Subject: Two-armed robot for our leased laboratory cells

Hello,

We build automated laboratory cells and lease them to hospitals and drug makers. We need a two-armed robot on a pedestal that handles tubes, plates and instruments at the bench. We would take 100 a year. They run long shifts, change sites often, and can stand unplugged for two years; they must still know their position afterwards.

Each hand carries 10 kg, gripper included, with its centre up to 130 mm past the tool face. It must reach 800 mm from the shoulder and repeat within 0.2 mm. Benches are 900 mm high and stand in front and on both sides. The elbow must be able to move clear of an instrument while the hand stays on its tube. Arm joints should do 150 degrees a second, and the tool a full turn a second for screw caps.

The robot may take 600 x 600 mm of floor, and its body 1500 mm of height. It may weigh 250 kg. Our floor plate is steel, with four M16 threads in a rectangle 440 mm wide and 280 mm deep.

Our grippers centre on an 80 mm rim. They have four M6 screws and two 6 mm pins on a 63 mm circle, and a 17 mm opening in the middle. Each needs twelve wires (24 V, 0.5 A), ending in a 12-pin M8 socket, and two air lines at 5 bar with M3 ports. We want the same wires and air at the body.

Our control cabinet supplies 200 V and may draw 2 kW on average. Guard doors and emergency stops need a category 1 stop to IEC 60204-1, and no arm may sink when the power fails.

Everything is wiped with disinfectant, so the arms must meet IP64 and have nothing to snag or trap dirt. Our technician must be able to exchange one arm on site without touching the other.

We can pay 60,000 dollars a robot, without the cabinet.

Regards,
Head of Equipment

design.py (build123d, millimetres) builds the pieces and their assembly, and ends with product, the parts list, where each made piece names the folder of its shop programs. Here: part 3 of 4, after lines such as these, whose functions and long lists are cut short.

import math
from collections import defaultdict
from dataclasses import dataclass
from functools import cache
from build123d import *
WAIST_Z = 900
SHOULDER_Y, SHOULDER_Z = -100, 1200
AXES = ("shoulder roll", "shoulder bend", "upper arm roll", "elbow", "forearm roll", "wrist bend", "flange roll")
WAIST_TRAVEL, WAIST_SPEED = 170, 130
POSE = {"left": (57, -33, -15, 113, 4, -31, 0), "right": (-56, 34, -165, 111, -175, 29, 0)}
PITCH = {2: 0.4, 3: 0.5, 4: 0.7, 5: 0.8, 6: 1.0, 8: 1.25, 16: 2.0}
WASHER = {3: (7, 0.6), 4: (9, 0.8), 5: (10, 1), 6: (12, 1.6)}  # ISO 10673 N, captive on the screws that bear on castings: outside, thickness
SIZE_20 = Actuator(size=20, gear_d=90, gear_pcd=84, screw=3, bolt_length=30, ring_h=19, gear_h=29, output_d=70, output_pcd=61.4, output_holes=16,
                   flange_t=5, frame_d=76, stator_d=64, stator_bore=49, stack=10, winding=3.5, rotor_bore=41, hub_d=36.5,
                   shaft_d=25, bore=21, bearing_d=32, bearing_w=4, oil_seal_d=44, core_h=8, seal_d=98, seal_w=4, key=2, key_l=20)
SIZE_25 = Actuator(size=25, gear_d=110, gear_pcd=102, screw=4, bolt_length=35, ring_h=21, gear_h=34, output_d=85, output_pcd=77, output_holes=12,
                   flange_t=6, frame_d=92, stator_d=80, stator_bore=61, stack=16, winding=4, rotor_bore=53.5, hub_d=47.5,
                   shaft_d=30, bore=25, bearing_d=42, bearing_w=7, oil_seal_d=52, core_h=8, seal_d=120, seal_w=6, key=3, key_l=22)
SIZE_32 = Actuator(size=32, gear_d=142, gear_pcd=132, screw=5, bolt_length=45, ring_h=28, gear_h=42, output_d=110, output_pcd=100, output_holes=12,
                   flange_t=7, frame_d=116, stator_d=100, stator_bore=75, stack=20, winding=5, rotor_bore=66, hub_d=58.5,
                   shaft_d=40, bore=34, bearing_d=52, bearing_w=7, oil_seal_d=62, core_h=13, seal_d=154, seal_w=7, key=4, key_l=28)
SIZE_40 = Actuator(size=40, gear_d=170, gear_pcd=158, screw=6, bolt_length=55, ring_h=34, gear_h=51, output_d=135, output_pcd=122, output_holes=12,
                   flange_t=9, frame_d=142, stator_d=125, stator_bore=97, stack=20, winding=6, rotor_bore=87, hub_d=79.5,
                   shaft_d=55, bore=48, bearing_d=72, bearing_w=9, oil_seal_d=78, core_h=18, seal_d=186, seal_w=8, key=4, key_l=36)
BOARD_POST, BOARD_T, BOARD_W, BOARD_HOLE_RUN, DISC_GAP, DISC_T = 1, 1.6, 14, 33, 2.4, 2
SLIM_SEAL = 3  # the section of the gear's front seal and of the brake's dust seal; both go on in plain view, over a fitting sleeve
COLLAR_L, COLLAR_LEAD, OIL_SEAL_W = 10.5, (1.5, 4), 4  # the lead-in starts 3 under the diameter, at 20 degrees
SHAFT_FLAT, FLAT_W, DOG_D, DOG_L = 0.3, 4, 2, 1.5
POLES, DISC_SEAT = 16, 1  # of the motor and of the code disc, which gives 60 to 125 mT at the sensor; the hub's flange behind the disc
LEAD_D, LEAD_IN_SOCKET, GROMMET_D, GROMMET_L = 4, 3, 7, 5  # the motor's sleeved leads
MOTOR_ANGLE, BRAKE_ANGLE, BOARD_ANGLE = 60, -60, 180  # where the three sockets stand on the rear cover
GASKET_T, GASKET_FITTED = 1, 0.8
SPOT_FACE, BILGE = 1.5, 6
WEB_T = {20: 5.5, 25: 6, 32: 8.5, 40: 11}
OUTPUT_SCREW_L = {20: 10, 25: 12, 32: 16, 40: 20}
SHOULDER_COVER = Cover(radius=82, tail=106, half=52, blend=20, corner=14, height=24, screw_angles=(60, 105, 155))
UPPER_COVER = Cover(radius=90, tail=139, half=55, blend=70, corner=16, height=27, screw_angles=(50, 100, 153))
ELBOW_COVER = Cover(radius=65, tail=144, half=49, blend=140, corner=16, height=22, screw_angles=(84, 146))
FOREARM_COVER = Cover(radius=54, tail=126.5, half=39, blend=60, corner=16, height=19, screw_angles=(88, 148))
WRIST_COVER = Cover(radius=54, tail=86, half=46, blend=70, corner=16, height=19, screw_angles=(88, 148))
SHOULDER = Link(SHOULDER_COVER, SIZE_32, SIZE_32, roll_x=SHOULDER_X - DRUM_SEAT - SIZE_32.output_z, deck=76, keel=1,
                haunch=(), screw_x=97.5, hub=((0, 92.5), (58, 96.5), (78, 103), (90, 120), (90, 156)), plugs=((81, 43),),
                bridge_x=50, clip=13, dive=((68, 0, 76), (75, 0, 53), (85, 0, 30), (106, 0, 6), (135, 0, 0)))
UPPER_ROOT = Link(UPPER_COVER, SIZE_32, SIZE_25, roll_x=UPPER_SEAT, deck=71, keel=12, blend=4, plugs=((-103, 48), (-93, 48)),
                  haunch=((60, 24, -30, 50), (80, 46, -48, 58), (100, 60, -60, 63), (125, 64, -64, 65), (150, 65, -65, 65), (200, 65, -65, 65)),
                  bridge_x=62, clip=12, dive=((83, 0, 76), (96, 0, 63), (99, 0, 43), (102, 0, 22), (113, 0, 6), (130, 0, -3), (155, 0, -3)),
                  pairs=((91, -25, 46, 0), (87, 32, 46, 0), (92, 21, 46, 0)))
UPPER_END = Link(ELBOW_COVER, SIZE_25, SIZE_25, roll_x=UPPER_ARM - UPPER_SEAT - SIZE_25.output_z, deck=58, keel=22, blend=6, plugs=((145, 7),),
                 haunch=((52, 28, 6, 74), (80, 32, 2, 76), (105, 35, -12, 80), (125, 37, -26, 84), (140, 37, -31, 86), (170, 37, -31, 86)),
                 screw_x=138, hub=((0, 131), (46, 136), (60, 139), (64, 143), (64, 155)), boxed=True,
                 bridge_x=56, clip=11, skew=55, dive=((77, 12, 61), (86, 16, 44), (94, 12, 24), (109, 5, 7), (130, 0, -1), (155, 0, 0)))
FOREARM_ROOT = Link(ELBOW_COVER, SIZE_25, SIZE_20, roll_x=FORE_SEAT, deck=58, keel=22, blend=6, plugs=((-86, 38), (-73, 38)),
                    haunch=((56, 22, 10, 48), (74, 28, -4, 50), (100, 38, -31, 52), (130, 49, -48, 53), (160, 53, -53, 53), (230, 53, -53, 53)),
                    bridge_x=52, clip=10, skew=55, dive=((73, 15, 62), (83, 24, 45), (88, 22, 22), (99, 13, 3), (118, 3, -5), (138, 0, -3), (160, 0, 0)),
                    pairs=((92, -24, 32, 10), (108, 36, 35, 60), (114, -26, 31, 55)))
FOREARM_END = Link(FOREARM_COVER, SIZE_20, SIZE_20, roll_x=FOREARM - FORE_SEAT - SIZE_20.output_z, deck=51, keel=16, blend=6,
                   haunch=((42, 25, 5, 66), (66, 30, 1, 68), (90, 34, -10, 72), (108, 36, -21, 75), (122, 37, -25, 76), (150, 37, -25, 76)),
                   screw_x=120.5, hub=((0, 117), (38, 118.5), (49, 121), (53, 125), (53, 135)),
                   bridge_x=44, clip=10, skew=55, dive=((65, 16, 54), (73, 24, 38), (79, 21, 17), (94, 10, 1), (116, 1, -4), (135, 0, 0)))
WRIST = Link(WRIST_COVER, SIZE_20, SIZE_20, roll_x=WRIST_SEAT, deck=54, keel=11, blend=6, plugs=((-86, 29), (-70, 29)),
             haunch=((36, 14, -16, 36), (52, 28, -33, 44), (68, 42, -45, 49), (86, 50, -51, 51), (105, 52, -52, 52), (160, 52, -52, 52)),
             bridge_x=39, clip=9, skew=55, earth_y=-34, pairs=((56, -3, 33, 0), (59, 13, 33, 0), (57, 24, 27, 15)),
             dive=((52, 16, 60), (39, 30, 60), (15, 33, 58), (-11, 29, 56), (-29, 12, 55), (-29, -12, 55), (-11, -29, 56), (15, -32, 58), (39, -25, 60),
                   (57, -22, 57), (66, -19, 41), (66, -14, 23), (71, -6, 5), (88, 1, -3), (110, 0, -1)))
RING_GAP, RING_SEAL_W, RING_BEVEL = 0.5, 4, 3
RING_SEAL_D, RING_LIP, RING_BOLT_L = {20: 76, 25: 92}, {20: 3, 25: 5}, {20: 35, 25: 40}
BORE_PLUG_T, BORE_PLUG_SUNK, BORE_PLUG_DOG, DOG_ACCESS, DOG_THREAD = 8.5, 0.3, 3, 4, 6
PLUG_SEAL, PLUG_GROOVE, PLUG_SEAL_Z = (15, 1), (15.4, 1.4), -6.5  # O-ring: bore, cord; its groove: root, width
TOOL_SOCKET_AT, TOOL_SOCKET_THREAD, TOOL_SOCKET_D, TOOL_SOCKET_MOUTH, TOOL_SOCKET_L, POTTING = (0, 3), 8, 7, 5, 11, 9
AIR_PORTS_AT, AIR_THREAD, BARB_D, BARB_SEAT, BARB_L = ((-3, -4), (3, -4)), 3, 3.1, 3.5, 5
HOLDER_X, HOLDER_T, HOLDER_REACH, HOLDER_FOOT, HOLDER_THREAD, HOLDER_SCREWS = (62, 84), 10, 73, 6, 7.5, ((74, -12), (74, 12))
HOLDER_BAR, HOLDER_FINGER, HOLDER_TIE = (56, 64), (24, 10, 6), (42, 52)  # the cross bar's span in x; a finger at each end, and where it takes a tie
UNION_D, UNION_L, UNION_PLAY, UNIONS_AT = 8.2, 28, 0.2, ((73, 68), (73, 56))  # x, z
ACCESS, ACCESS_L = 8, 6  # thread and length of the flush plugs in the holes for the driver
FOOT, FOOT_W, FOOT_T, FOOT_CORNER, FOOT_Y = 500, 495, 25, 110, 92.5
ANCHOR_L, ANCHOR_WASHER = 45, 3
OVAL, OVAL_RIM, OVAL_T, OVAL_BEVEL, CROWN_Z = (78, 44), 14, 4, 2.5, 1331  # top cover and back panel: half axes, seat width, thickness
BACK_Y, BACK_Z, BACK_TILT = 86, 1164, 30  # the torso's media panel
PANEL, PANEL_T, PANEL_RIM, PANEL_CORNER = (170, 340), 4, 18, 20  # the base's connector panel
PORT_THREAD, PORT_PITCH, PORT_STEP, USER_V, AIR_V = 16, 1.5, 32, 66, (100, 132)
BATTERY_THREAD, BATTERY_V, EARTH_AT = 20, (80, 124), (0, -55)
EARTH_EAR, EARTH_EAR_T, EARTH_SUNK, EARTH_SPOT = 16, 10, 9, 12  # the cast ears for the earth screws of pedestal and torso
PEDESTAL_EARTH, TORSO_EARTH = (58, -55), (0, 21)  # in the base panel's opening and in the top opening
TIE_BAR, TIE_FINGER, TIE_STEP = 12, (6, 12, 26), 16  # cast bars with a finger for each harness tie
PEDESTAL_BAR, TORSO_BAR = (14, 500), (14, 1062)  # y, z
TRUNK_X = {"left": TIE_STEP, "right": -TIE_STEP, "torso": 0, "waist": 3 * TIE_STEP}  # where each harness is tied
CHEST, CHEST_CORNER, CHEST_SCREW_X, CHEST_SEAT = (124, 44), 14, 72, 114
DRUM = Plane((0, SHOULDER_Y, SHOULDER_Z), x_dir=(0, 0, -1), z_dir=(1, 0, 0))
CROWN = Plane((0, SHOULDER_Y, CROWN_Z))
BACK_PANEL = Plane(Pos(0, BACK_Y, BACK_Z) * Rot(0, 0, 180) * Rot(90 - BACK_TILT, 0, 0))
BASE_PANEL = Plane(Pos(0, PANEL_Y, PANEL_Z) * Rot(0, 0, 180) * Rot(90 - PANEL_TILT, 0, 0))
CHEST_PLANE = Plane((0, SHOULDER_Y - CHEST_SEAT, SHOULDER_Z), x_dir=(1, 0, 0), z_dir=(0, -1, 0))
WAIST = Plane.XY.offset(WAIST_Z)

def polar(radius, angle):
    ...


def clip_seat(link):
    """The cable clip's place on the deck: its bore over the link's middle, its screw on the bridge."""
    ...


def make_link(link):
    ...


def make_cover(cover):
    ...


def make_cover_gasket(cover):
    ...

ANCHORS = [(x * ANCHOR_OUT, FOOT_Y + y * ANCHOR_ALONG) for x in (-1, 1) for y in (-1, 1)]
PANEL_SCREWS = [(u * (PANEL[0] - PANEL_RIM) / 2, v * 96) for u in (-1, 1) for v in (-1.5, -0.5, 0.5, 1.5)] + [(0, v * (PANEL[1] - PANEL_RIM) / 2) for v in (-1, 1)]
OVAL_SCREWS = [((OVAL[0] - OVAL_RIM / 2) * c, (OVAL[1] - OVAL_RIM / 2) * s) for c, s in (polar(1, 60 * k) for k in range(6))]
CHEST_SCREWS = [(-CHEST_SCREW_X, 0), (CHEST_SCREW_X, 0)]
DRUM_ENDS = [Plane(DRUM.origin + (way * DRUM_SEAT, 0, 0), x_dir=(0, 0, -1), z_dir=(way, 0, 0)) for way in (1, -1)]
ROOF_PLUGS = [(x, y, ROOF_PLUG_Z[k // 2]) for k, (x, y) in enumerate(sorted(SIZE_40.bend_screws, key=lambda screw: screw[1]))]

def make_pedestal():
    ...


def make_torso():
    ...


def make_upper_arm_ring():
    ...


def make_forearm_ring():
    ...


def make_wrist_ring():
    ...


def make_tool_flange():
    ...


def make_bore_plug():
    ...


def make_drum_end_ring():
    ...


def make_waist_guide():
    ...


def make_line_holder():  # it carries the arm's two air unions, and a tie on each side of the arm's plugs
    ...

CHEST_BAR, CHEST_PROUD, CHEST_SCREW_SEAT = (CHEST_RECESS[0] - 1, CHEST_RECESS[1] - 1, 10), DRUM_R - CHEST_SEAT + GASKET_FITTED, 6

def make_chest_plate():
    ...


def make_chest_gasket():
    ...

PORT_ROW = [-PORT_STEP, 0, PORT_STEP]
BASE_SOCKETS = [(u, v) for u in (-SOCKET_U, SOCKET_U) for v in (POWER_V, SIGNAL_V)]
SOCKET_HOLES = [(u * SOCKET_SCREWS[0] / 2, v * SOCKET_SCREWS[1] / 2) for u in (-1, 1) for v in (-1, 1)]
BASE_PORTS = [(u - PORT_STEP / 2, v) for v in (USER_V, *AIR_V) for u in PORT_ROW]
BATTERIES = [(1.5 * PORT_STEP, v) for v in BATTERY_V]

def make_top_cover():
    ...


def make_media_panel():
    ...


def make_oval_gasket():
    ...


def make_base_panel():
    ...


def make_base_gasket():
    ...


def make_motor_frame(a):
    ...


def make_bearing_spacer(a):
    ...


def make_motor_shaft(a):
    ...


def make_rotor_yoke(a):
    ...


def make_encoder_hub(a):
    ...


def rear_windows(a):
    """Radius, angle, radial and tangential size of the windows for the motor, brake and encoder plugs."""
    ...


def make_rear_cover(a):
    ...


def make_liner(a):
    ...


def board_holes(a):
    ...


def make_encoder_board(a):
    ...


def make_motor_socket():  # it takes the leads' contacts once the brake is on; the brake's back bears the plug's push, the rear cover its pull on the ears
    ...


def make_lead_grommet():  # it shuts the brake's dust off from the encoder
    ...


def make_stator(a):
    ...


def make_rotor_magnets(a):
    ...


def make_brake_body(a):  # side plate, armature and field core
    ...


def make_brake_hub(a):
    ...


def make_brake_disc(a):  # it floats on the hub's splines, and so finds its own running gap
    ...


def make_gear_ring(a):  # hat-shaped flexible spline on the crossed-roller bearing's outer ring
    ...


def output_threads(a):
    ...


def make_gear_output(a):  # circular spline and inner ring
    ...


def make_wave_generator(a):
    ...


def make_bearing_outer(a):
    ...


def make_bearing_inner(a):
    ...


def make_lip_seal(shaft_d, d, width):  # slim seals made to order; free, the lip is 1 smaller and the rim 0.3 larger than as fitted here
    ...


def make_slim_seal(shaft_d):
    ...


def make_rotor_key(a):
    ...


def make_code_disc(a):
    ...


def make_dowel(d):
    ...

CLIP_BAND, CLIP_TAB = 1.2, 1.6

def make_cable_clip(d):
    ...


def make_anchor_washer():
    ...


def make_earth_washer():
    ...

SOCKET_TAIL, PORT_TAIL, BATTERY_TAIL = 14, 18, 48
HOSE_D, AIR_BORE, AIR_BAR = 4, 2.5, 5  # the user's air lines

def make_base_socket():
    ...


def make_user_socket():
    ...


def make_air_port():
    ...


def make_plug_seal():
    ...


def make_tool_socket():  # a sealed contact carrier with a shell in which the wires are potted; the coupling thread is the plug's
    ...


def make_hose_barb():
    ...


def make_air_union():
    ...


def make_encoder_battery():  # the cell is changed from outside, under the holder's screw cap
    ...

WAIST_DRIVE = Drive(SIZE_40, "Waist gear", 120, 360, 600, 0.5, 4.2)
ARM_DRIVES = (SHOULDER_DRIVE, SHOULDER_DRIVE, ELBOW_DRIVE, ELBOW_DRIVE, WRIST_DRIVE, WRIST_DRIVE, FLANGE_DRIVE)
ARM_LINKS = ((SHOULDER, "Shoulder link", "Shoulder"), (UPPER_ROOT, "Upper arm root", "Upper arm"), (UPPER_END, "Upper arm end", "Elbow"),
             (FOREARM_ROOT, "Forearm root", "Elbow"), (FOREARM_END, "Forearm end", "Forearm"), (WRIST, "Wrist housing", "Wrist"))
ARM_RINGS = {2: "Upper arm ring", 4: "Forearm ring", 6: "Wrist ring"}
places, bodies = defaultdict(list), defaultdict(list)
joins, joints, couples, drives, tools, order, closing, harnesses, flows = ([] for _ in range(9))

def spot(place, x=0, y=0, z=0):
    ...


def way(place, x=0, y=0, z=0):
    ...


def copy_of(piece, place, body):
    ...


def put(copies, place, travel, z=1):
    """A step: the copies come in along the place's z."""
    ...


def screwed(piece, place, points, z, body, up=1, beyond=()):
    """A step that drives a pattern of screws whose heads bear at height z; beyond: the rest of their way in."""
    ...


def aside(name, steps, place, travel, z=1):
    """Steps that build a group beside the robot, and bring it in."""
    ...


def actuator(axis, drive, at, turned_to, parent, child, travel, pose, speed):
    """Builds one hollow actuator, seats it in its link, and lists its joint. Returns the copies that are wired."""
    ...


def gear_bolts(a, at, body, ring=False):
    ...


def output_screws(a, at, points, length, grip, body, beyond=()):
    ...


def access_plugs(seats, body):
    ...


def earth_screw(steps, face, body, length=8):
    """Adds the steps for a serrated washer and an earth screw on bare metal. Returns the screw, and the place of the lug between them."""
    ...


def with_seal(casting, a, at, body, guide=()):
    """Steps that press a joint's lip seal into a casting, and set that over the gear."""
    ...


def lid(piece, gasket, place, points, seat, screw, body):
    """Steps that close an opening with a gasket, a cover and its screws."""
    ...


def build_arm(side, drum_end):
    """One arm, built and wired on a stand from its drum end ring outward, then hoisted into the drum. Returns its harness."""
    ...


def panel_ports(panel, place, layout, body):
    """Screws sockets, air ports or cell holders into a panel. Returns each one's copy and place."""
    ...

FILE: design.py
def build_robot():
    floor, waist, a = Location(), Location(WAIST), SIZE_40
    order.append({"put": [copy_of("Pedestal", floor, "base")]})
    waist_unit = actuator("waist", WAIST_DRIVE, waist, waist, "base", "torso", WAIST_TRAVEL, 0, WAIST_SPEED)
    torso, guide = copy_of("Torso", floor, "torso"), copy_of("Waist guide", waist * Pos(0, 0, a.output_z), "torso")
    joins.append([guide, torso, "glue"])
    order.extend([gear_bolts(a, waist, "base"), *with_seal(torso, a, waist, "torso", [put(guide, waist, 80, -1)]),
                  output_screws(a, waist, a.bend_screws, OUTPUT_SCREW_L[40], WEB_T[40], "torso", [[0, 0, 120], [0, SHOULDER_Y, 90], [250, 0, 0]]),
                  access_plugs([Pos(plug) for plug in ROOF_PLUGS], "torso")])
    chest = Location(CHEST_PLANE)
    plate = [{"put": [copy_of("Chest plate", chest * Pos(0, 0, -GASKET_FITTED), "torso")]},
             put(copy_of("Chest gasket", chest * Pos(0, 0, -(GASKET_FITTED + GASKET_T) / 2), "torso"), chest, 20)]
    order.extend([{"group": "chest plate", "steps": plate}, {"put": ["@chest plate"], "path": [[0, CHEST_SEAT, 0], [240, 0, 0]]},
                  screwed("Button screw M4x12", chest, CHEST_SCREWS, CHEST_SCREW_SEAT, "torso")])
    arms = {side: build_arm(side, end) for side, end in zip(POSE, DRUM_ENDS)}
    arms_on = order[-1]["put"][-1]  # the body harnesses are then drawn up through the waist, a plug at a time
    pedestal_earth = earth_screw(order, Location(BASE_PANEL) * Pos(*PEDESTAL_EARTH, -EARTH_SUNK) * Rot(0, 0, 180), "base")
    torso_earth = earth_screw(closing, Location(CROWN) * Pos(*TORSO_EARTH, -EARTH_SUNK) * Rot(0, 0, -90), "torso")

    face = Location(BASE_PANEL.offset(GASKET_FITTED + PANEL_T))
    gasket, plate, screws = lid("Base panel", "Base gasket", Location(BASE_PANEL), PANEL_SCREWS, PANEL_T, "Button screw M4x12", "base")
    panel = [{"put": plate["put"]}]
    sockets = [(copy_of("Base socket", face * Pos(u, v, 0), "base"), face * Pos(u, v, 0)) for u, v in BASE_SOCKETS]
    panel += [put([copy for copy, _ in sockets], face, 25), *(screwed("Button screw M4x8", place, SOCKET_HOLES, 4, "base") for _, place in sockets)]
    ports = panel_ports(panel, face, [("User socket" if v == USER_V else "Air port", u, v) for u, v in BASE_PORTS], "base")
    batteries = panel_ports(panel, face, [("Encoder battery", u, v) for u, v in BATTERIES], "base")
    panel_earth = earth_screw(panel, face * Pos(*EARTH_AT, -PANEL_T) * Rot(0, 180, 0), "base", 6)
    order.extend([gasket, *aside("base panel", panel, face, 40), screws])

    back = Location(BACK_PANEL.offset(GASKET_FITTED + OVAL_T))
    gasket, plate, screws = lid("Media panel", "Oval gasket", Location(BACK_PANEL), OVAL_SCREWS, OVAL_T, "Button screw M4x12", "torso")
    panel = [{"put": plate["put"]}]
    outlets = panel_ports(panel, back, [("Air port" if u else "User socket", u, 0) for u in PORT_ROW], "torso")
    order.extend([gasket, *aside("media panel", panel, back, 30), screws])

    for k, side in enumerate(POSE):
        loom = Loom(f"{side.capitalize()} body harness", arms_on, TRUNK_X[side])
        loom.base(sockets[2 * k], sockets[2 * k + 1], batteries[k], ("PE", "GND", "VBAT", *["+5V"] * (side == "left")))
        loom.shoulder(arms[side])
        loom.media(ports[2 * k], ports[3 + 2 * k], ports[6 + 2 * k])
        if side == "left":
            loom.waist(waist_unit)
            loom.earth("panel earth", panel_earth, "fan", [(28, 0, 12), (30, 0, 70)], "PE splice", 1.5)
            loom.earth("pedestal earth", pedestal_earth, "fan", [(26, 0, -8), (32, 0, -60)], "PE splice", 1.5)
            loom.earth("torso earth", torso_earth, "drum tie", [(24, 0, -8), (30, 0, -20), (-20, 0, -24), (-34, 8, -55)], "PE splice", 1.5)
    loom = Loom("Torso media harness", arms_on, TRUNK_X["torso"])
    loom.torso(outlets)
    loom.media(ports[1], ports[4], ports[7])
    order.extend(closing + lid("Top cover", "Oval gasket", Location(CROWN), OVAL_SCREWS, OVAL_T, "Button screw M4x12", "torso"))
    for out in (-FOOT, FOOT):  # on site, the anchors go in from each side, under the arms
        points, seat, sideways = [(x, y) for x, y in ANCHORS if x * out > 0], FOOT_T - SPOT_FACE, [out, 0, 0]
        order.extend([{"put": [copy_of("Anchor washer", Pos(x, y, seat), "base") for x, y in points], "path": [[0, 0, 20], sideways]},
                      screwed(f"Anchor bolt M16x{ANCHOR_L}", floor, points, seat + ANCHOR_WASHER, "base", beyond=[sideways])])


# ================================================================ wiring
# The controller stands in its own cabinet; every circuit ends at the base panel.
#   200 V three-phase from 15 servo channels -> power sockets -> U, V, W, PE of each stator: waist 4.2 A, J1 and J2 3.5 A,
#       J3 and J4 1.8 A, J5 to J7 0.9 A, and up to 2.7 times that for seconds.
#       Each channel trips on its I2t model, and on the temperature that its encoder reports.
#   24 V from the controller's fused brake outputs -> power sockets -> each brake coil, 0.5 A to lift and half of that to hold.
#       The emergency stop and the cell's guard door give a category 1 stop (IEC 60204-1): the servos ramp down in 0.8 s, and after 1 s
#       the safety board's timer drops two contactors in series and these outputs, so all 15 brakes spring shut on standing motors.
#   Earth: each power socket's earth contact -> one 2.5 mm2 wire -> a splice -> panel, pedestal, torso, and a contact in each of the arm's two
#       motor plugs -> a splice -> a wire of its own to each link's earth screw and to each stator: 0.1 ohm to the wrist.
#   5 V from the controller -> signal sockets -> a splice in the drum -> each encoder board, 0.07 A at most. Each has a screened twisted pair
#       for RS-485; its screen has a contact of its own in every plug.
#   3.6 V from the two lithium cells in the panel -> splices -> each encoder board, 10 uA, so the turn counts outlast three years unplugged.
#   Twelve user wires (24 V, 0.5 A) and two 4 mm air lines each to the left flange, the right flange and the torso's panel.
# Every contact and lug takes one wire. The splices are welded ultrasonically and capped with glue-lined sleeve, where nothing moves.
# Through the arms' joints go only single fine-stranded wires, the thin pairs and the hoses, loose and greased in a wrap-round braid, so each twists by itself.
#   Counting only the stretch along each axis, J1 to J6 twist the wires by 1300 degrees a metre at most, and J7 by 2600.
#   The thickest wire in the arm bears 2100, a pair 1400, and a user wire, the only kind in J7, 4400. They may flex on a radius of 11.
#   The hoses are soft, bend on a radius of 8, and being elastic twist evenly from clip to clip, by about 500 degrees a metre. They are renewed at the overhaul.
SOCKET_PINS = 42  # and the earth contact
FINE, BRAKE_MM2, BODY_MM2, SUPPLY_MM2, EARTH_MM2 = 0.08, 0.14, 0.14, 0.34, 0.75  # wire sizes; the base sockets' contacts take BODY_MM2 at least
ARM_PAIR, BODY_PAIR = (0.05, 1.4), (BODY_MM2, 2.4)  # a data pair's cores, and its diameter over the served screen and jacket
ENCODER_AMPS, SUPPLIES = 0.07, {"+5V": "orange", "GND": "black", "VBAT": "pink"}
USER_NETS = [f"USER{k}" for k in range(1, 13)]
# an actuator's leads: the plug on the actuator and how far it stands out, and the same for a buried actuator's inline pair
LEADS = {"motor": ("Nano-Fit 4", 7, "Nano-Fit 4", 7), "brake": ("JST PH 2", 2.4, "PicoBlade 2", 2.2), "encoder": (None, 0, "PicoBlade 6", 2.2)}
# the plug pairs under the top cover, at which an arm parts from the body, each of another size: kind, how far it stands out, x and z over the line holder
ARM_PLUGS = {"upper motors": ("Micro-Fit 2x5", 8, 93, 70), "lower motors": ("Micro-Fit 2x7", 8, 93, 46),
             "brakes": ("DF11 14", 4, 86.5, 26), "encoders": ("DF11 24", 4, 86.5, 51), "outlet": ("DF11 12", 4, 86.5, 76)}
DRUM_BOW = ((24, 0, 1), (49, 7, 3), (61, 27, 1), (54, 46, -11))  # from the line holder's tie to the shoulder's bore: down, back, inward
WAIST_PAIRS = ((72, 140, 340), (84, 131, 340), (96, 121, 340))  # just inside the base panel's opening
SERVICE_LOOP = ((60, 130), (0, 110), (-55, 160), (-55, 290), (-12, 440))  # y, z: it lets the base panel come 350 off, and be laid aside


def motor_plug(n):
    return "upper motors" if n <= 3 else "lower motors"


def lead_wires(n, drive):
    """The single wires of an actuator's three plugs: pin, net, size, colour, amps."""
    phases = [(pin, f"{phase}{n}", drive.mm2, colour, drive.amps) for pin, phase, colour in ((1, "U", "red"), (2, "V", "white"), (3, "W", "blue"))]
    return {"motor": [*phases, (4, "PE", drive.mm2, "green-yellow", 0)],
            "brake": [(1, f"J{n}_BRAKE+", BRAKE_MM2, "yellow", 0.5), (2, f"J{n}_BRAKE-", BRAKE_MM2, "brown", 0.5)],
            "encoder": [(pin, net, FINE, colour, supply_amps(net, 1)) for pin, (net, colour) in zip((1, 2, 5), SUPPLIES.items())]}


def supply_amps(net, boards):
    return round(boards * (0.00001 if net == "VBAT" else ENCODER_AMPS), 5)


def data_cores(n):
    """An encoder's pair and screen: pin, net, its name on the board, colour."""
    return [(3, f"J{n}_A", "DATA_A", "violet"), (4, f"J{n}_B", "DATA_B", "grey"), (6, f"J{n}_SCREEN", "GND", "clear")]


class Harness:
    def __init__(self, name, after):
        self.name, self.after, self.pins, self.mouths = name, after, defaultdict(dict), {}
        self.ends, self.exits, self.holds, self.runs, self.wires, self.cables = {}, {}, {}, [], [], []
        harnesses.append({"name": name, "after": after, "ends": self.ends, "holds": self.holds, "runs": self.runs, "wires": self.wires, "cables": self.cables})

    def run(self, start, points, end, slack=1.04, **words):
        """A run cut to the length of the way that the fitter leads it, plus slack."""
        stops = [self.leaves(start), *points, self.leaves(end)]
        length = slack * sum(map(math.dist, stops, stops[1:]))
        via = [start, round(length, 1 if length < 30 else None), *points, end]
        self.runs.append({"via": via, **words} if words else via)

    def leaves(self, name):
        return self.holds[name]["at"] if name in self.holds else self.exits[name]

    def end(self, name, copy, by, place, stands=1, **words):
        """An end whose wires leave against the place's z."""
        self.ends[name] = ({"on": copy, "by": by, "at": spot(place), "out": way(place, z=-1), "row": way(place, y=1)} if by else {"board": copy, "ref": "J1"}) | words
        self.exits[name] = spot(place, z=-stands)

    def solder_cups(self, name, copy, place, pitch, **words):
        """The twelve cups behind a user socket."""
        self.end(name, copy, "solder", place, pins={str(1 + k): spot(place, pitch * (k % 4 - 1.5), pitch * (k // 4 - 1)) for k in range(len(USER_NETS))}, **words)

    def splice(self, name, hold, points, place, body):
        """A capped splice at the end of a short branch, which comes in along the place's z."""
        self.ends[name], self.exits[name] = {"by": "splice", "at": spot(place), "along": way(place, z=1), "body": body}, spot(place)
        self.run(hold, points, name)

    def tie(self, name, casting, x, bar, bundle, **words):
        self.holds[name] = {"tie": casting, "at": spot(Pos(x, *bar), 0, -(TIE_FINGER[1] + bundle) / 2, TIE_FINGER[2] - 8), "along": [0, 0, 1], **words}

    def pin(self, socket, net):
        """A socket has one contact for each net."""
        taken = self.pins[socket]
        return SOCKET_PINS + 1 if (socket, net) == ("power", "PE") else taken.setdefault(net, len(taken) + 1)

    def contact(self, end, net):
        return f"{end}.{self.pin(end, net)}"

    def wire(self, net, start, end, mm2, colour, amps=0):
        self.wires.append([net, start, end, f"{mm2} mm2 PTFE flex {colour}", amps])

    def pair(self, n, start, end, size):
        """A data pair; an actuator's own plugs have fixed pins."""
        pin = lambda name, fixed, net: str(fixed if name.startswith(f"J{n} ") else self.pin(name, net))
        cores = [[f"{net}>{own}" if "board" in self.ends[end] else net, pin(start, k, net), pin(end, k, net), colour, 0 if own == "GND" else 0.03] for k, net, own, colour in data_cores(n)]
        self.cables.append({"kind": f"3x{size[0]} PTFE screened twisted-pair robot cable with drain", "d": size[1], "from": start, "to": end, "cores": cores})

    def hose(self, start, end):
        self.cables.append({"kind": f"soft PU hose {HOSE_D}x{AIR_BORE}", "d": HOSE_D, "from": start, "to": end})

    def earth(self, name, screw, hold, points, splice, mm2=EARTH_MM2, onward=(), **words):
        copy, lug = screw
        self.ends[name], self.exits[name] = {"on": copy, "by": "ring M4", "at": spot(lug), "out": way(lug, x=1), "row": way(lug, z=1), **words}, spot(lug, x=11)
        self.run(name, [*(spot(lug, *point) for point in points), *onward], hold)
        self.wire("PE", f"{splice}.1", f"{name}.1", mm2, "green-yellow")

    def socket(self, name, unit, lead, **words):
        """An end on one of an actuator's three sockets. Returns its mouth."""
        k = list(LEADS).index(lead)
        radius, angle, _, _ = rear_windows(unit["drive"].frame)[k]
        mouth = unit["at"] * Rot(0, 0, angle) * Pos(radius, 0, unit["drive"].frame.back)
        self.end(name, unit["sockets"][k], LEADS[lead][0], mouth, LEADS[lead][1], **words)
        return mouth

    def bench_lead(self, n, unit, lead, main, casting, pair, **words):
        """A lead that is plugged into a buried actuator on the bench, and meets the main harness in an inline pair. Returns the socket's mouth."""
        name, (_, _, inline, half) = f"J{n} {lead}", LEADS[lead]
        mouth = self.socket(name, unit, lead)
        self.end(f"{name} pair", casting, inline, pair, half, mates=f"{main.name}.{name}", after=main.after)
        main.end(name, casting, inline, pair * Rot(0, 180, 0), half, mates=f"{self.name}.{name} pair", **words)
        for pin, net, *wire in lead_wires(n, unit["drive"])[lead]:
            self.wire(net, f"{name} pair.{pin}", f"{name}.{pin}", *wire)
        if lead == "encoder":
            self.pair(n, f"{name} pair", name, ARM_PAIR)
        return mouth

    def drum_plugs(self, holder, toward, other, air, **words):
        """One half of the arm's plug pairs, and a hose into each union, from the tie on that side of the line holder."""
        copy, seat, _, unions = holder
        (x, y), z, turn = HOLDER_TIE, HOLDER_REACH + HOLDER_FINGER[2] / 2 + 7, Location(Plane((0, 0, 0), x_dir=(toward, 0, 0), z_dir=(0, -toward, 0)))
        self.holds["drum tie"] = {"tie": copy, "at": spot(seat, x, toward * y, z), "along": [0, 0, 1]}
        over = lambda high, far: [spot(seat, 0.3 * x + 0.7 * high, toward * (y - 3), 0.75 * z + 0.25 * far), spot(seat, high, toward * 0.55 * y, 0.15 * z + 0.85 * far)]
        for name, (kind, half, high, far) in ARM_PLUGS.items():
            self.end(name, copy, kind, seat * Pos(high, 0, far) * turn, half, mates=f"{other}.{name}", **words)
            self.run("drum tie", over(high, far), name)
        for k, (union, (high, far)) in enumerate(zip(unions, UNIONS_AT), 1):
            self.end(f"{air} {k}", union, "fitting", seat * Pos(high, toward * UNION_L / 2, far) * turn, 0)
            self.run("drum tie", over(high, far), f"{air} {k}", 1.08)
        return seat * Pos(x, toward * y, z)


class ArmHarness(Harness):
    """From the plugs in the drum to the flange. It is drawn in on the stand, hatch by hatch, with bare crimped contacts; housings and lugs go on in each link."""

    def __init__(self, side, after, holder):
        super().__init__(f"{side.capitalize()} arm harness", after)
        self.side, self.holder, self.feeds = side, holder, []

    def feed(self, plug, net, end, *wire):
        """A wire from one of the plugs in the drum; the body harness brings the same net."""
        self.wire(net, self.contact(plug, net), end, *wire)
        self.feeds.append((plug, net, *wire))

    def axis(self, n, unit, hold, start=(), buried=None):
        """The branches from a hold to one actuator. A buried one has its own leads, whose plugs come up under the link's cover."""
        at, a = unit["at"], unit["drive"].frame
        side = self.holder[2] if n == 1 else 1 if not buried or buried[0].pairs[2][1] < 0 else -1
        round_bore = [spot(at, *polar(a.bore / 2 + out, side * angle), a.back - 16) for out, angle in ((22, 60), (16, 105), (13, 150))]
        ways = [[spot(at, *polar(a.lead_r + 3, 0.85 * angle), a.back - 15)] for angle in (MOTOR_ANGLE, BRAKE_ANGLE)] + [round_bore]
        if n == 1:  # the far socket's branch passes under the bore
            ways[side > 0][:0], ways[2] = [spot(at, a.lead_r, 0, a.back - 24)], round_bore[1:]
        for k, (lead, wires) in enumerate(lead_wires(n, unit["drive"]).items()):
            name, (_, stands, _, half), points = f"J{n} {lead}", LEADS[lead], ways[k]
            if buried:
                link, place, casting = buried
                own, pair = Harness(f"{unit['axis'].capitalize()} {lead} lead", unit["liner"]), place * Pos(link.pairs[k][:3]) * Rot(0, -link.pairs[k][3], 0)
                mouth, points = own.bench_lead(n, unit, lead, self, casting, pair, fitted_in_place=True), [spot(pair, z=22)]
                own.run(f"{name} pair", [spot(pair, z=-half - 8), *(round_bore[1:] if lead == "encoder" else [spot(mouth, z=-stands - 8)])], name, 1.06)
            else:
                self.socket(name, unit, lead, fitted_in_place=n > 1)
            self.run(hold, [*start, *points], name, 1.06)
            plug = motor_plug(n) if lead == "motor" else f"{lead}s"
            for pin, net, *wire in wires:
                if net == "PE" or net in SUPPLIES:
                    self.wire(net, f"{plug} {net} splice.1", f"{name}.{pin}", *wire)
                else:
                    self.feed(plug, net, f"{name}.{pin}", *wire)
        self.pair(n, "encoders", f"J{n} encoder", ARM_PAIR)

    def arm(self, units, links, outlet):
        hold, drum, front = "drum tie", units[0]["at"], self.holder[2]
        tie = self.drum_plugs(self.holder, front, f"{self.side.capitalize()} body harness", "air in")
        shared = [(motor_plug(n), "PE", EARTH_MM2, "green-yellow") for n in (1, 7)] + [("encoders", net, SUPPLY_MM2, colour, supply_amps(net, len(units))) for net, colour in SUPPLIES.items()]
        for k, (plug, net, *wire) in enumerate(shared):
            self.splice(f"{plug} {net} splice", hold, [spot(tie, 20, front * (18 - 2 * k), -8)], tie * Pos(20 + 6 * k, front * (28 - 4 * k), -34) * Rot(180, 0, 0), "torso")
            self.feed(plug, net, f"{plug} {net} splice.1", *wire)
        self.axis(1, units[0], hold, [spot(tie, -24)])
        points = [*(spot(tie, -down, -front * back, inward) for down, back, inward in DRUM_BOW), spot(drum, z=SIZE_32.back)]
        for n, (link, place, casting, clip, earth) in enumerate(links, 1):
            name, eye = f"clip {n}", clip_seat(link) * Pos(0, 0, link.clip / 2 + CLIP_BAND)
            x, _, high = eye.position
            self.holds[name] = {"by": clip, "at": spot(place * eye), "along": way(place * eye, x=1)}
            bow = -x / 2 * math.tan(math.radians(link.skew / 2))
            arch = [spot(place, *point) for point in ((0, 0, 10), (0, 0, high - 30), (0.08 * x, 0.75 * bow, high - 10), (0.38 * x, 1.5 * bow, high - 1), (0.75 * x, 1.1 * bow, high))]
            dive = [spot(place, *point) for point in link.dive]
            self.run(hold, points + (dive[::-1] if link.hub else arch), name, 1.02, cover="braid")
            lead, onward = ([(21, -4, 2), (20, -12, 4)], []) if link.hub else ([(22, 4, 2)], [spot(place * eye, 14, -12, -2), spot(place * eye, 13, -3)])
            self.earth(f"earth {n}", earth, name, lead, f"{motor_plug(n)} PE splice", onward=onward, fitted_in_place=True)
            hold, points = name, arch[::-1] if link.hub else dive
            self.axis(n + 1, units[n], hold, [spot(place * eye, x=-14 if link.hub else 14)], None if link.hub else (link, place, casting))
        self.tool_lines(hold, points, *outlet)

    def tool_lines(self, hold, points, socket, barbs):
        """The user's wires and hoses go once round under the wrist cover, and through the flange roll to the plug. The loop shares the twist, and lets the plug come out."""
        copy, cups = socket
        self.solder_cups("tool", copy, cups, 1.2, fitted_in_place=True)
        self.holds["tool fan"] = {"at": spot(cups, 0, -TOOL_SOCKET_AT[1] - 1, -POTTING - 17), "along": way(cups, z=1)}
        self.run(hold, points, "tool fan", 1.01, cover="braid")
        self.run("tool fan", [], "tool", 1.02)
        for net in USER_NETS:
            self.wire(net, self.contact("outlet", net), self.contact("tool", net), FINE, "white", 0.5)
        for k, (barb, place) in enumerate(barbs, 1):
            self.end(f"air out {k}", barb, "fitting", place * Pos(0, 0, -BARB_L), 0)
            self.run("tool fan", [], f"air out {k}", 1.005)
            self.hose(f"air in {k}", f"air out {k}")
            self.mouths[f"air out {k}"] = spot(place, z=BORE_PLUG_T - 1)


class Loom(Harness):
    """A harness from the base panel up through the waist."""

    def __init__(self, name, after, x):
        super().__init__(name, after)
        self.x, self.fan = x, Pos(1.8 * x, *SERVICE_LOOP[0])
        self.holds["fan"] = {"at": spot(self.fan), "along": [0, -1, -0.7]}
        self.tie("pedestal tie", "Pedestal-1", x, PEDESTAL_BAR, 15 if x else 9)
        self.tie("torso tie", "Torso-1", x, TORSO_BAR, 15 if x else 9)
        self.run("fan", [spot(Pos(1.5 * x, y, z)) for y, z in SERVICE_LOOP[1:]], "pedestal tie", cover="braid")
        bore = [spot(Pos(0.65 * x, -4 if x else 11, WAIST_Z + z)) for z in (SIZE_40.back - 20, 0, SIZE_40.output_z + 20)]
        self.run("pedestal tie", bore, "torso tie", 1.025, cover="braid")

    def source(self, socket, net):
        """Where a net starts: at its splice if it has one, else at its contact."""
        return f"{net} splice.1" if f"{net} splice" in self.ends else self.contact(socket, net)

    def base(self, power, signal, battery, spliced):
        for name, (copy, place) in (("power", power), ("signal", signal)):
            self.end(name, "Base panel-1", f"heavy-duty {SOCKET_PINS + 1}", place * Pos(0, 0, -SOCKET_TAIL), 0, drawn=copy, keyed="coding pins")  # crimp contacts that click in
            self.run(name, [spot(place, z=-55)], "fan", cover="braid")
        tags = battery[1] * Pos(0, 0, -BATTERY_TAIL)
        self.end("battery", battery[0], "solder", tags, pins={"1": spot(tags, -2.5), "2": spot(tags, 2.5)})
        self.run("battery", [spot(tags, z=-30)], "fan")
        for k, net in enumerate(spliced):
            self.splice(f"{net} splice", "fan", [], self.fan * Pos(8 * k - 12, 50, -4) * Rot(-110, 0, 0), "base")
            socket, *wire = ("power", 2.5, "green-yellow") if net == "PE" else ("signal", SUPPLY_MM2, SUPPLIES[net], supply_amps(net, 8))
            self.wire(net, self.contact(socket, net), f"{net} splice.1", *wire)
        for net in ("VBAT", "GND"):
            self.wire(net, self.contact("battery", net), f"{net} splice.1", BODY_MM2, SUPPLIES[net], supply_amps("VBAT", 8))

    def shoulder(self, arm):
        """On to the plugs of one arm, pin for pin."""
        tie = self.drum_plugs(arm.holder, -arm.holder[2], arm.name, "air out")
        self.run("torso tie", [spot(Pos(DRUM.origin), self.x, 88, -65), spot(tie, -50, -arm.holder[2] * 8)], "drum tie", 1.02, cover="braid")
        self.mouths |= arm.mouths
        for plug in ARM_PLUGS:
            self.pins[plug], arm.ends[plug]["after"] = arm.pins[plug], self.after
        for plug, net, *wire in arm.feeds:
            self.wire(net, self.source("signal" if plug == "encoders" else "power", net), self.contact(plug, net), *wire)
        for n in range(1, len(AXES) + 1):
            self.pair(n, "signal", "encoders", BODY_PAIR)

    def waist(self, unit):
        """The waist actuator goes in with its leads plugged; they hang down to the base panel's opening."""
        own, x = Harness("Waist leads", unit["liner"]), TRUNK_X["waist"]
        own.tie("tie", "Pedestal-1", x, PEDESTAL_BAR, 5, after=self.after)
        own.holds["fan"] = {"at": spot(unit["at"], x, 0, SIZE_40.back - 90), "along": [0, 0, 1]}
        own.run("tie", [], "fan", 1.01, cover="braid")
        for (lead, wires), point in zip(lead_wires(0, unit["drive"]).items(), WAIST_PAIRS):
            name, pair = f"J0 {lead}", Pos(point) * Rot(0, 180, 0)
            mouth = own.bench_lead(0, unit, lead, self, "Pedestal-1", pair)
            own.run("fan", [*[spot(unit["at"], 0, 45, SIZE_40.back - 50)] * (lead == "encoder"), spot(mouth, z=-30)], name)
            own.run("tie", [spot(pair, z=-30)], f"{name} pair", 1.1, cover="braid")
            self.run("fan", [spot(self.fan, 20, 40, 45), spot(pair, z=60)], name, cover="braid")
            for pin, net, mm2, *wire in wires:
                self.wire(net, self.source("signal" if lead == "encoder" else "power", net), f"{name}.{pin}", max(mm2, BODY_MM2), *wire)
        self.pair(0, "signal", "J0 encoder", BODY_PAIR)

    def torso(self, outlets):
        self.holds["panel fan"] = {"at": spot(Pos(0, 0, BACK_Z - 25)), "along": [0, 1, 1]}
        self.run("torso tie", [spot(Pos(0, -6, BACK_Z - 50))], "panel fan")
        self.ports("outlet", "air out", (outlets[1], outlets[0], outlets[2]), "panel fan", 15)

    def ports(self, socket, air, ports, hold, straight):
        for name, (copy, place) in zip((socket, f"{air} 1", f"{air} 2"), ports):
            tail = place * Pos(0, 0, -PORT_TAIL)
            if name == socket:
                self.solder_cups(name, copy, tail, 2.2)
            else:
                self.end(name, copy, "fitting", tail, 0)
                self.mouths[name] = spot(place, z=10)
            self.run(name, [spot(tail, z=-straight)], hold, **({"cover": "braid"} if name == socket else {}))

    def media(self, *ports):
        """The user's twelve wires, in a jacket that parts them from the motors', and two air lines."""
        self.ports("user", "air in", ports, "fan", 58)
        cores = [[net, str(self.pin("user", net)), str(self.pin("outlet", net)), "white", 0.5] for net in USER_NETS]
        self.cables.append({"kind": f"{len(cores)}x{FINE} PTFE jacketed robot cable", "d": 3.8, "from": "user", "to": "outlet", "cores": cores})
        for inlet, outlet in (("air in 1", "air out 1"), ("air in 2", "air out 2")):
            self.hose(inlet, outlet)
            flows.append({"of": "air", "bar": AIR_BAR, "in": self.mouths[inlet], "out": self.mouths[outlet], "bore": AIR_BORE})


# ================================================================ list of pieces
WHITE, BRIGHT, DARK_SCREW = "#f1f1f6 paint", "#57504b chrome", "blackened steel"  # the bright pieces are polished stainless steel, not plated
# The brakes only hold: 1.4 times the stretched arm and its load, and twice with the gear's friction. Stronger ones would overload the output bearings in a power cut
# motor torque in N m and power in W, brake torque, bearing; grams of stator, magnets, brake, its disc, its hub, gear ring, gear output, wave generator
UNITS = {20: (0.6, 125, 0.5, 6705, 145, 42, 300, 8, 39, 370, 330, 70),
         25: (1.5, 470, 1.2, 6806, 320, 72, 440, 16, 46, 620, 560, 140),
         32: (3.0, 940, 2.5, 6808, 680, 135, 950, 32, 81, 1380, 1230, 230),
         40: (4.3, 800, 2.5, 6811, 970, 200, 1800, 56, 139, 2250, 2250, 360)}


def made(name, material, finish, **words):
    return {name: {"folder": name.lower().replace(" ", "_"), "material": material, "finish": finish, **words}}


def bought(name, what, material, finish, grams, **words):
    return {name: {"bought": what, "material": material, "finish": finish, "grams": grams, **words}}


def threads(points, d, z0, z1, male=False):
    return [{"male": male, "d": d, "pitch": PITCH[d], "from": [x, y, z0], "to": [x, y, z1]} for x, y in points]

def actuator_pieces(a):
    torque, watts, hold, bearing, *grams = UNITS[a.size]
    n, d = a.size, a.shaft_d
    motor = f"frameless AC servo motor {a.stator_d} x {a.stack}, 200 V {watts} W, {torque} N m, {POLES} poles, 4000 rpm at most"
    brake = f"spring-applied hollow brake {hold} N m, 24 V, bore {d}"
    race = f"ball bearing {bearing}, {d} x {a.bearing_d} x {a.bearing_w}, shielded and greased for life"
    race_grams = round((a.bearing_d ** 2 - d ** 2) * a.bearing_w / 450, 1)
    return (made(f"Motor frame {n}", "aluminium 6061-T6", "aluminium") | made(f"Rear cover {n}", "aluminium 6061-T6", "aluminium")
            | made(f"Motor shaft {n}", "alloy steel 42CrMo4", "bright steel") | made(f"Rotor yoke {n}", "steel C45", "bright steel")
            | made(f"Encoder hub {n}", "aluminium 6061-T6", "aluminium") | made(f"Bore liner {n}", "acetal (POM)", "black plastic")
            | made(f"Encoder board {n}", "FR4", "green") | made(f"Bearing spacer {n}", "steel C45", "bright steel")
            | bought(f"Stator {n}", motor, "electrical steel, copper", "copper", grams[0]) | bought(f"Rotor magnets {n}", motor, "neodymium magnets", "nickel", grams[1])
            | bought(f"Brake body {n}", brake, "mild steel S235", "zinc steel", grams[2], threads=threads(board_holes(a), 2, a.board_z, a.board_z + 5.5))
            | bought(f"Brake disc {n}", brake, "steel with linings", "blackened steel", grams[3]) | bought(f"Brake hub {n}", brake, "steel C45", "bright steel", grams[4])
            | bought(f"Rotor key {n}", f"parallel key DIN 6885 A {a.key} x {a.key} x {a.key_l}", "steel C45", "bright steel", round(a.key ** 2 * a.key_l / 130, 1))
            | bought(f"Bearing outer ring {n}", race, "bearing steel", "bright steel", race_grams) | bought(f"Bearing inner ring {n}", race, "bearing steel", "bright steel", race_grams)
            | bought(f"Code disc {n}", f"encoder ring magnet {d + 7} x {a.disc_d} x {DISC_T}, N35SH, {POLES} poles on its face", "neodymium magnets", "nickel", round(0.235 * (d + 12), 1))
            | bought(f"Oil seal {n}", f"rotary shaft seal {a.collar_d} x {a.oil_seal_d} x {OIL_SEAL_W}, FKM", "rubber FKM", "brown rubber", round(a.collar_d / 15, 1))
            | bought(f"Front seal {n}", f"rotary shaft seal {a.nose_d} x {a.nose_d + 2 * SLIM_SEAL} x {SLIM_SEAL}, FKM", "rubber FKM", "brown rubber", round(d / 15, 1))
            | bought(f"Dust seal {n}", f"rotary shaft seal {a.brake_hub_d} x {a.brake_hub_d + 2 * SLIM_SEAL} x {SLIM_SEAL}, FKM with a PTFE-faced lip that runs dry", "rubber FKM", "black rubber", round(d / 18, 1))
            | bought(f"Joint seal {n}", f"rotary shaft seal {a.gear_d} x {a.seal_d} x {a.seal_w}, FKM", "rubber FKM", "black rubber", round(a.seal_d * a.seal_w / 40)))


def gear_pieces(drive):
    a = drive.frame
    what, grams = f"strain wave reducer, hollow hat unit {a.size} with crossed roller bearing, {drive.ratio} to 1", UNITS[a.size][-3:]
    return (bought(f"{drive.gear} flexspline", what, "alloy steel", "grey steel", grams[0]) | bought(f"{drive.gear} wave generator", what, "alloy steel", "bright steel", grams[2])
            | bought(f"{drive.gear} output", what, "bearing steel", "bright steel", grams[1], threads=threads(output_threads(a), a.screw, a.output_z, a.output_z - 2 * a.screw)))


def piece_list():
    port_thread, battery_thread = ([{"male": True, "d": d, "pitch": PORT_PITCH, "from": [0, 0, 0], "to": [0, 0, -8]}] for d in (PORT_THREAD, BATTERY_THREAD))
    pieces = (made("Pedestal", "cast iron", WHITE) | made("Torso", "aluminium A356", WHITE) | made("Top cover", "aluminium 5052-H32", WHITE)
              | made("Drum end ring", "aluminium 6061-T6", "#4b484c anodised aluminium") | made("Chest gasket", "rubber FKM", "white rubber")
              | bought("Base socket", f"coded heavy-duty bulkhead connector 10B with seal, {SOCKET_PINS} crimp contacts and earth, 250 V 10 A", "aluminium A380", "grey paint", 190)
              | bought("User socket", "circular panel socket M16, 12 pins, 2 A", "brass", "nickel", 35, threads=port_thread)
              | bought("Air port", "bulkhead push-in fitting M16 for 4 mm hose", "brass", "nickel", 35, threads=port_thread)
              | made("Bore plug", "aluminium 6061-T6", "black anodised aluminium") | bought("Plug seal", "O-ring {} x {}, FKM".format(*PLUG_SEAL), "rubber FKM", "black rubber", 0.1)
              | bought("Tool socket", "sealed M8 socket insert, 12 pins with solder cups and potting shell, 30 V 1 A", "PBT-GF30", "black plastic", 0.7)
              | bought("Hose barb", f"press-in barb for {HOSE_D} x {AIR_BORE} hose", "stainless steel 316", "stainless steel", 0.2)
              | bought("Air union", "push-in straight union for 4 mm hose", "PBT-GF30", "grey plastic", 2)
              | bought("Motor socket", "Nano-Fit 4 panel socket with ears and crimp contacts, 250 V", "PA6 V0", "black plastic", 1)
              | bought("Lead grommet", f"cable sealing sleeve {LEAD_D} x {GROMMET_D} x {GROMMET_L}, FKM", "rubber FKM", "black rubber", 0.2)
              | made("Line holder", "PA12", "white plastic") | made("Waist guide", "aluminium 6061-T6", "aluminium")
              | bought("Encoder battery", "lithium battery 3.6 V 2.4 Ah in panel holder M20 with screw cap, fuse and diode", "PA6-GF30", "black plastic", 35, threads=battery_thread)
              | bought("Earth washer", "serrated lock washer DIN 6798 A 4.3", "stainless steel 304", "stainless steel", 0.2)
              | bought("Dog screw M3x6", "socket set screw with dog point M3x6", "stainless steel 304", "stainless steel", 0.2, threads=threads([(0, 0)], 3, 0, DOG_L - 6, True))
              | {"Set screw M3x3": {"bought": "ISO4026 M3x3"}, "Anchor washer": {"bought": "ISO7089 M16", "finish": DARK_SCREW},
                 f"Anchor bolt M16x{ANCHOR_L}": {"bought": f"ISO4762 M16x{ANCHOR_L}", "finish": DARK_SCREW, "hosted": True},
                 "Grease plug M5x8": {"bought": "ISO10642 M5x8", "finish": BRIGHT}, "Blank plug M8x10": {"bought": "ISO10642 M8x10", "finish": BRIGHT},
                 f"Access plug M{ACCESS}x{ACCESS_L}": {"bought": f"ISO4026 M{ACCESS}x{ACCESS_L}", "finish": WHITE}})
    for _, name, cover in ARM_LINKS:
        pieces |= made(name, "aluminium A356", WHITE) | made(f"{cover} cover", "aluminium A356", WHITE) | made(f"{cover} gasket", "rubber FKM", "white rubber")
    for name in (*ARM_RINGS.values(), "Tool flange", "Chest plate"):
        pieces |= made(name, "stainless steel 316", BRIGHT)
    for panel, gasket in (("Base panel", "Base gasket"), ("Media panel", "Oval gasket")):
        pieces |= made(panel, "stainless steel 304", "stainless steel") | made(gasket, "rubber FKM", "white rubber")
    for drive in (WAIST_DRIVE, *ARM_DRIVES):
        pieces |= actuator_pieces(drive.frame) | gear_pieces(drive)
    for a in (SIZE_20, SIZE_25):
        pieces |= bought(f"Ring seal {a.size}", f"rotary shaft seal {a.output_d} x {RING_SEAL_D[a.size]} x {RING_SEAL_W}, FKM", "rubber FKM", "black rubber", 5)
    for name in places:
        kind, _, size = name.rpartition(" ")
        if kind == "Cable clip":
            pieces |= bought(name, f"nylon P-clip {size} mm", "PA6", "black plastic", 1.5)
        if kind == "Dowel":
            pieces[name] = {"bought": f"ISO2338 {size}"}
        if kind == "Washer screw":
            d, length = map(int, size[1:].split("x"))
            pieces |= bought(name, f"socket cap screw {size}, grade 12.9, with captive washer", "alloy steel", BRIGHT, round(d * d * (length + 3 * d) / 170, 1),
                             threads=threads([(0, 0)], d, -WASHER[d][1], -length, True))
        if kind in ("Screw", "Earth screw", "Button screw"):
            pieces[name] = {"bought": f"{'ISO7380' if kind == 'Button screw' else 'ISO4762'} {size}", "finish": BRIGHT}
    return pieces


def copies(name, shape):
    return [place * shape for place in places[name]]


if __name__ == "__main__":
    build_robot()
    assembly = Compound(children=[
        *copies("Pedestal", make_pedestal()),  # Pedestal
        *copies("Waist guide", make_waist_guide()),  # Waist guide
        *copies("Torso", make_torso()),  # Torso
        *copies("Chest plate", make_chest_plate()),  # Chest plate
        *copies("Chest gasket", make_chest_gasket()),  # Chest gasket
        *copies("Drum end ring", make_drum_end_ring()),  # Drum end ring
        *copies("Shoulder link", make_link(SHOULDER)),  # Shoulder link
        *copies("Shoulder gasket", make_cover_gasket(SHOULDER_COVER)),  # Shoulder gasket
        *copies("Shoulder cover", make_cover(SHOULDER_COVER)),  # Shoulder cover
        *copies("Upper arm root", make_link(UPPER_ROOT)),  # Upper arm root
        *copies("Upper arm gasket", make_cover_gasket(UPPER_COVER)),  # Upper arm gasket
        *copies("Upper arm cover", make_cover(UPPER_COVER)),  # Upper arm cover
        *copies("Upper arm ring", make_upper_arm_ring()),  # Upper arm ring
        *copies("Upper arm end", make_link(UPPER_END)),  # Upper arm end
        *copies("Elbow gasket", make_cover_gasket(ELBOW_COVER)),  # Elbow gasket
        *copies("Elbow cover", make_cover(ELBOW_COVER)),  # Elbow cover
        *copies("Forearm root", make_link(FOREARM_ROOT)),  # Forearm root
        *copies("Forearm ring", make_forearm_ring()),  # Forearm ring
        *copies("Forearm end", make_link(FOREARM_END)),  # Forearm end
        *copies("Forearm gasket", make_cover_gasket(FOREARM_COVER)),  # Forearm gasket
        *copies("Forearm cover", make_cover(FOREARM_COVER)),  # Forearm cover
        *copies("Wrist housing", make_link(WRIST)),  # Wrist housing
        *copies("Wrist gasket", make_cover_gasket(WRIST_COVER)),  # Wrist gasket
        *copies("Wrist cover", make_cover(WRIST_COVER)),  # Wrist cover
        *copies("Wrist ring", make_wrist_ring()),  # Wrist ring
        *copies("Tool flange", make_tool_flange()),  # Tool flange
        *copies("Bore plug", make_bore_plug()),  # Bore plug
        *copies("Line holder", make_line_holder()),  # Line holder
        *copies("Air union", make_air_union()),  # Air union
        *copies("Plug seal", make_plug_seal()),  # Plug seal
        *copies("Tool socket", make_tool_socket()),  # Tool socket
        *copies("Hose barb", make_hose_barb()),  # Hose barb
        *copies("Motor socket", make_motor_socket()),  # Motor socket
        *copies("Lead grommet", make_lead_grommet()),  # Lead grommet
        *copies("Base gasket", make_base_gasket()),  # Base gasket
        *copies("Base panel", make_base_panel()),  # Base panel
        *copies("Base socket", make_base_socket()),  # Base socket
        *copies("User socket", make_user_socket()),  # User socket
        *copies("Air port", make_air_port()),  # Air port
        *copies("Encoder battery", make_encoder_battery()),  # Encoder battery
        *copies("Earth washer", make_earth_washer()),  # Earth washer
        *copies("Oval gasket", make_oval_gasket()),  # Oval gasket
        *copies("Media panel", make_media_panel()),  # Media panel
        *copies("Top cover", make_top_cover()),  # Top cover
        *copies("Anchor washer", make_anchor_washer()),  # Anchor washer
        *copies("Motor frame 40", make_motor_frame(SIZE_40)),  # Motor frame 40
        *copies("Bearing spacer 40", make_bearing_spacer(SIZE_40)),  # Bearing spacer 40
        *copies("Oil seal 40", make_lip_seal(SIZE_40.collar_d, SIZE_40.oil_seal_d, OIL_SEAL_W)),  # Oil seal 40
        *copies("Front seal 40", make_slim_seal(SIZE_40.nose_d)),  # Front seal 40
        *copies("Dust seal 40", make_slim_seal(SIZE_40.brake_hub_d)),  # Dust seal 40
        *copies("Stator 40", make_stator(SIZE_40)),  # Stator 40
        *copies("Brake body 40", make_brake_body(SIZE_40)),  # Brake body 40
        *copies("Encoder board 40", make_encoder_board(SIZE_40)),  # Encoder board 40
        *copies("Rear cover 40", make_rear_cover(SIZE_40)),  # Rear cover 40
        *copies("Bore liner 40", make_liner(SIZE_40)),  # Bore liner 40
        *copies("Motor shaft 40", make_motor_shaft(SIZE_40)),  # Motor shaft 40
        *copies("Rotor yoke 40", make_rotor_yoke(SIZE_40)),  # Rotor yoke 40
        *copies("Rotor magnets 40", make_rotor_magnets(SIZE_40)),  # Rotor magnets 40
        *copies("Rotor key 40", make_rotor_key(SIZE_40)),  # Rotor key 40
        *copies("Brake hub 40", make_brake_hub(SIZE_40)),  # Brake hub 40
        *copies("Brake disc 40", make_brake_disc(SIZE_40)),  # Brake disc 40
        *copies("Encoder hub 40", make_encoder_hub(SIZE_40)),  # Encoder hub 40
        *copies("Code disc 40", make_code_disc(SIZE_40)),  # Code disc 40
        *copies("Bearing outer ring 40", make_bearing_outer(SIZE_40)),  # Bearing outer ring 40
        *copies("Bearing inner ring 40", make_bearing_inner(SIZE_40)),  # Bearing inner ring 40
        *copies("Waist gear flexspline", make_gear_ring(SIZE_40)),  # Waist gear flexspline
        *copies("Waist gear output", make_gear_output(SIZE_40)),  # Waist gear output
        *copies("Waist gear wave generator", make_wave_generator(SIZE_40)),  # Waist gear wave generator
        *copies("Joint seal 40", make_lip_seal(SIZE_40.gear_d, SIZE_40.seal_d, SIZE_40.seal_w)),  # Joint seal 40
        *copies("Motor frame 32", make_motor_frame(SIZE_32)),  # Motor frame 32
        *copies("Bearing spacer 32", make_bearing_spacer(SIZE_32)),  # Bearing spacer 32
        *copies("Oil seal 32", make_lip_seal(SIZE_32.collar_d, SIZE_32.oil_seal_d, OIL_SEAL_W)),  # Oil seal 32
        *copies("Front seal 32", make_slim_seal(SIZE_32.nose_d)),  # Front seal 32
        *copies("Dust seal 32", make_slim_seal(SIZE_32.brake_hub_d)),  # Dust seal 32
        *copies("Stator 32", make_stator(SIZE_32)),  # Stator 32
        *copies("Brake body 32", make_brake_body(SIZE_32)),  # Brake body 32
        *copies("Encoder board 32", make_encoder_board(SIZE_32)),  # Encoder board 32
        *copies("Rear cover 32", make_rear_cover(SIZE_32)),  # Rear cover 32
        *copies("Bore liner 32", make_liner(SIZE_32)),  # Bore liner 32
        *copies("Motor shaft 32", make_motor_shaft(SIZE_32)),  # Motor shaft 32
        *copies("Rotor yoke 32", make_rotor_yoke(SIZE_32)),  # Rotor yoke 32
        *copies("Rotor magnets 32", make_rotor_magnets(SIZE_32)),  # Rotor magnets 32
        *copies("Rotor key 32", make_rotor_key(SIZE_32)),  # Rotor key 32
        *copies("Brake hub 32", make_brake_hub(SIZE_32)),  # Brake hub 32
        *copies("Brake disc 32", make_brake_disc(SIZE_32)),  # Brake disc 32
        *copies("Encoder hub 32", make_encoder_hub(SIZE_32)),  # Encoder hub 32
        *copies("Code disc 32", make_code_disc(SIZE_32)),  # Code disc 32
        *copies("Bearing outer ring 32", make_bearing_outer(SIZE_32)),  # Bearing outer ring 32
        *copies("Bearing inner ring 32", make_bearing_inner(SIZE_32)),  # Bearing inner ring 32
        *copies("Shoulder gear flexspline", make_gear_ring(SIZE_32)),  # Shoulder gear flexspline
        *copies("Shoulder gear output", make_gear_output(SIZE_32)),  # Shoulder gear output
        *copies("Shoulder gear wave generator", make_wave_generator(SIZE_32)),  # Shoulder gear wave generator
        *copies("Joint seal 32", make_lip_seal(SIZE_32.gear_d, SIZE_32.seal_d, SIZE_32.seal_w)),  # Joint seal 32
        *copies("Motor frame 25", make_motor_frame(SIZE_25)),  # Motor frame 25
        *copies("Bearing spacer 25", make_bearing_spacer(SIZE_25)),  # Bearing spacer 25
        *copies("Oil seal 25", make_lip_seal(SIZE_25.collar_d, SIZE_25.oil_seal_d, OIL_SEAL_W)),  # Oil seal 25
        *copies("Front seal 25", make_slim_seal(SIZE_25.nose_d)),  # Front seal 25
        *copies("Dust seal 25", make_slim_seal(SIZE_25.brake_hub_d)),  # Dust seal 25
        *copies("Stator 25", make_stator(SIZE_25)),  # Stator 25
        *copies("Brake body 25", make_brake_body(SIZE_25)),  # Brake body 25
        *copies("Encoder board 25", make_encoder_board(SIZE_25)),  # Encoder board 25
        *copies("Rear cover 25", make_rear_cover(SIZE_25)),  # Rear cover 25
        *copies("Bore liner 25", make_liner(SIZE_25)),  # Bore liner 25
        *copies("Motor shaft 25", make_motor_shaft(SIZE_25)),  # Motor shaft 25
        *copies("Rotor yoke 25", make_rotor_yoke(SIZE_25)),  # Rotor yoke 25
        *copies("Rotor magnets 25", make_rotor_magnets(SIZE_25)),  # Rotor magnets 25
        *copies("Rotor key 25", make_rotor_key(SIZE_25)),  # Rotor key 25
        *copies("Brake hub 25", make_brake_hub(SIZE_25)),  # Brake hub 25
        *copies("Brake disc 25", make_brake_disc(SIZE_25)),  # Brake disc 25
        *copies("Encoder hub 25", make_encoder_hub(SIZE_25)),  # Encoder hub 25
        *copies("Code disc 25", make_code_disc(SIZE_25)),  # Code disc 25
        *copies("Bearing outer ring 25", make_bearing_outer(SIZE_25)),  # Bearing outer ring 25
        *copies("Bearing inner ring 25", make_bearing_inner(SIZE_25)),  # Bearing inner ring 25
        *copies("Elbow gear flexspline", make_gear_ring(SIZE_25)),  # Elbow gear flexspline
        *copies("Elbow gear output", make_gear_output(SIZE_25)),  # Elbow gear output
        *copies("Elbow gear wave generator", make_wave_generator(SIZE_25)),  # Elbow gear wave generator
        *copies("Ring seal 25", make_lip_seal(SIZE_25.output_d, RING_SEAL_D[25], RING_SEAL_W)),  # Ring seal 25
        *copies("Joint seal 25", make_lip_seal(SIZE_25.gear_d, SIZE_25.seal_d, SIZE_25.seal_w)),  # Joint seal 25
        *copies("Motor frame 20", make_motor_frame(SIZE_20)),  # Motor frame 20
        *copies("Bearing spacer 20", make_bearing_spacer(SIZE_20)),  # Bearing spacer 20
        *copies("Oil seal 20", make_lip_seal(SIZE_20.collar_d, SIZE_20.oil_seal_d, OIL_SEAL_W)),  # Oil seal 20
        *copies("Front seal 20", make_slim_seal(SIZE_20.nose_d)),  # Front seal 20
        *copies("Dust seal 20", make_slim_seal(SIZE_20.brake_hub_d)),  # Dust seal 20
        *copies("Stator 20", make_stator(SIZE_20)),  # Stator 20
        *copies("Brake body 20", make_brake_body(SIZE_20)),  # Brake body 20
        *copies("Encoder board 20", make_encoder_board(SIZE_20)),  # Encoder board 20
        *copies("Rear cover 20", make_rear_cover(SIZE_20)),  # Rear cover 20
        *copies("Bore liner 20", make_liner(SIZE_20)),  # Bore liner 20
        *copies("Motor shaft 20", make_motor_shaft(SIZE_20)),  # Motor shaft 20
        *copies("Rotor yoke 20", make_rotor_yoke(SIZE_20)),  # Rotor yoke 20
        *copies("Rotor magnets 20", make_rotor_magnets(SIZE_20)),  # Rotor magnets 20
        *copies("Rotor key 20", make_rotor_key(SIZE_20)),  # Rotor key 20
        *copies("Brake hub 20", make_brake_hub(SIZE_20)),  # Brake hub 20
        *copies("Brake disc 20", make_brake_disc(SIZE_20)),  # Brake disc 20
        *copies("Encoder hub 20", make_encoder_hub(SIZE_20)),  # Encoder hub 20
        *copies("Code disc 20", make_code_disc(SIZE_20)),  # Code disc 20
        *copies("Bearing outer ring 20", make_bearing_outer(SIZE_20)),  # Bearing outer ring 20
        *copies("Bearing inner ring 20", make_bearing_inner(SIZE_20)),  # Bearing inner ring 20
        *copies("Wrist gear flexspline", make_gear_ring(SIZE_20)),  # Wrist gear flexspline
        *copies("Wrist gear output", make_gear_output(SIZE_20)),  # Wrist gear output
        *copies("Wrist gear wave generator", make_wave_generator(SIZE_20)),  # Wrist gear wave generator
        *copies("Ring seal 20", make_lip_seal(SIZE_20.output_d, RING_SEAL_D[20], RING_SEAL_W)),  # Ring seal 20
        *copies("Joint seal 20", make_lip_seal(SIZE_20.gear_d, SIZE_20.seal_d, SIZE_20.seal_w)),  # Joint seal 20
        *copies("Flange gear flexspline", make_gear_ring(SIZE_20)),  # Flange gear flexspline
        *copies("Flange gear output", make_gear_output(SIZE_20)),  # Flange gear output
        *copies("Flange gear wave generator", make_wave_generator(SIZE_20)),  # Flange gear wave generator
        *copies("Cable clip 13", make_cable_clip(13)),  # Cable clip 13
        *copies("Cable clip 12", make_cable_clip(12)),  # Cable clip 12
        *copies("Cable clip 11", make_cable_clip(11)),  # Cable clip 11
        *copies("Cable clip 10", make_cable_clip(10)),  # Cable clip 10
        *copies("Cable clip 9", make_cable_clip(9)),  # Cable clip 9
        *copies("Dowel 3x12", make_dowel(3)),  # Dowel 3x12
        *copies("Dowel 4x16", make_dowel(4)),  # Dowel 4x16
        *copies("Dowel 5x16", make_dowel(5)),  # Dowel 5x16
        *copies("Dowel 6x20", make_dowel(6)),  # Dowel 6x20
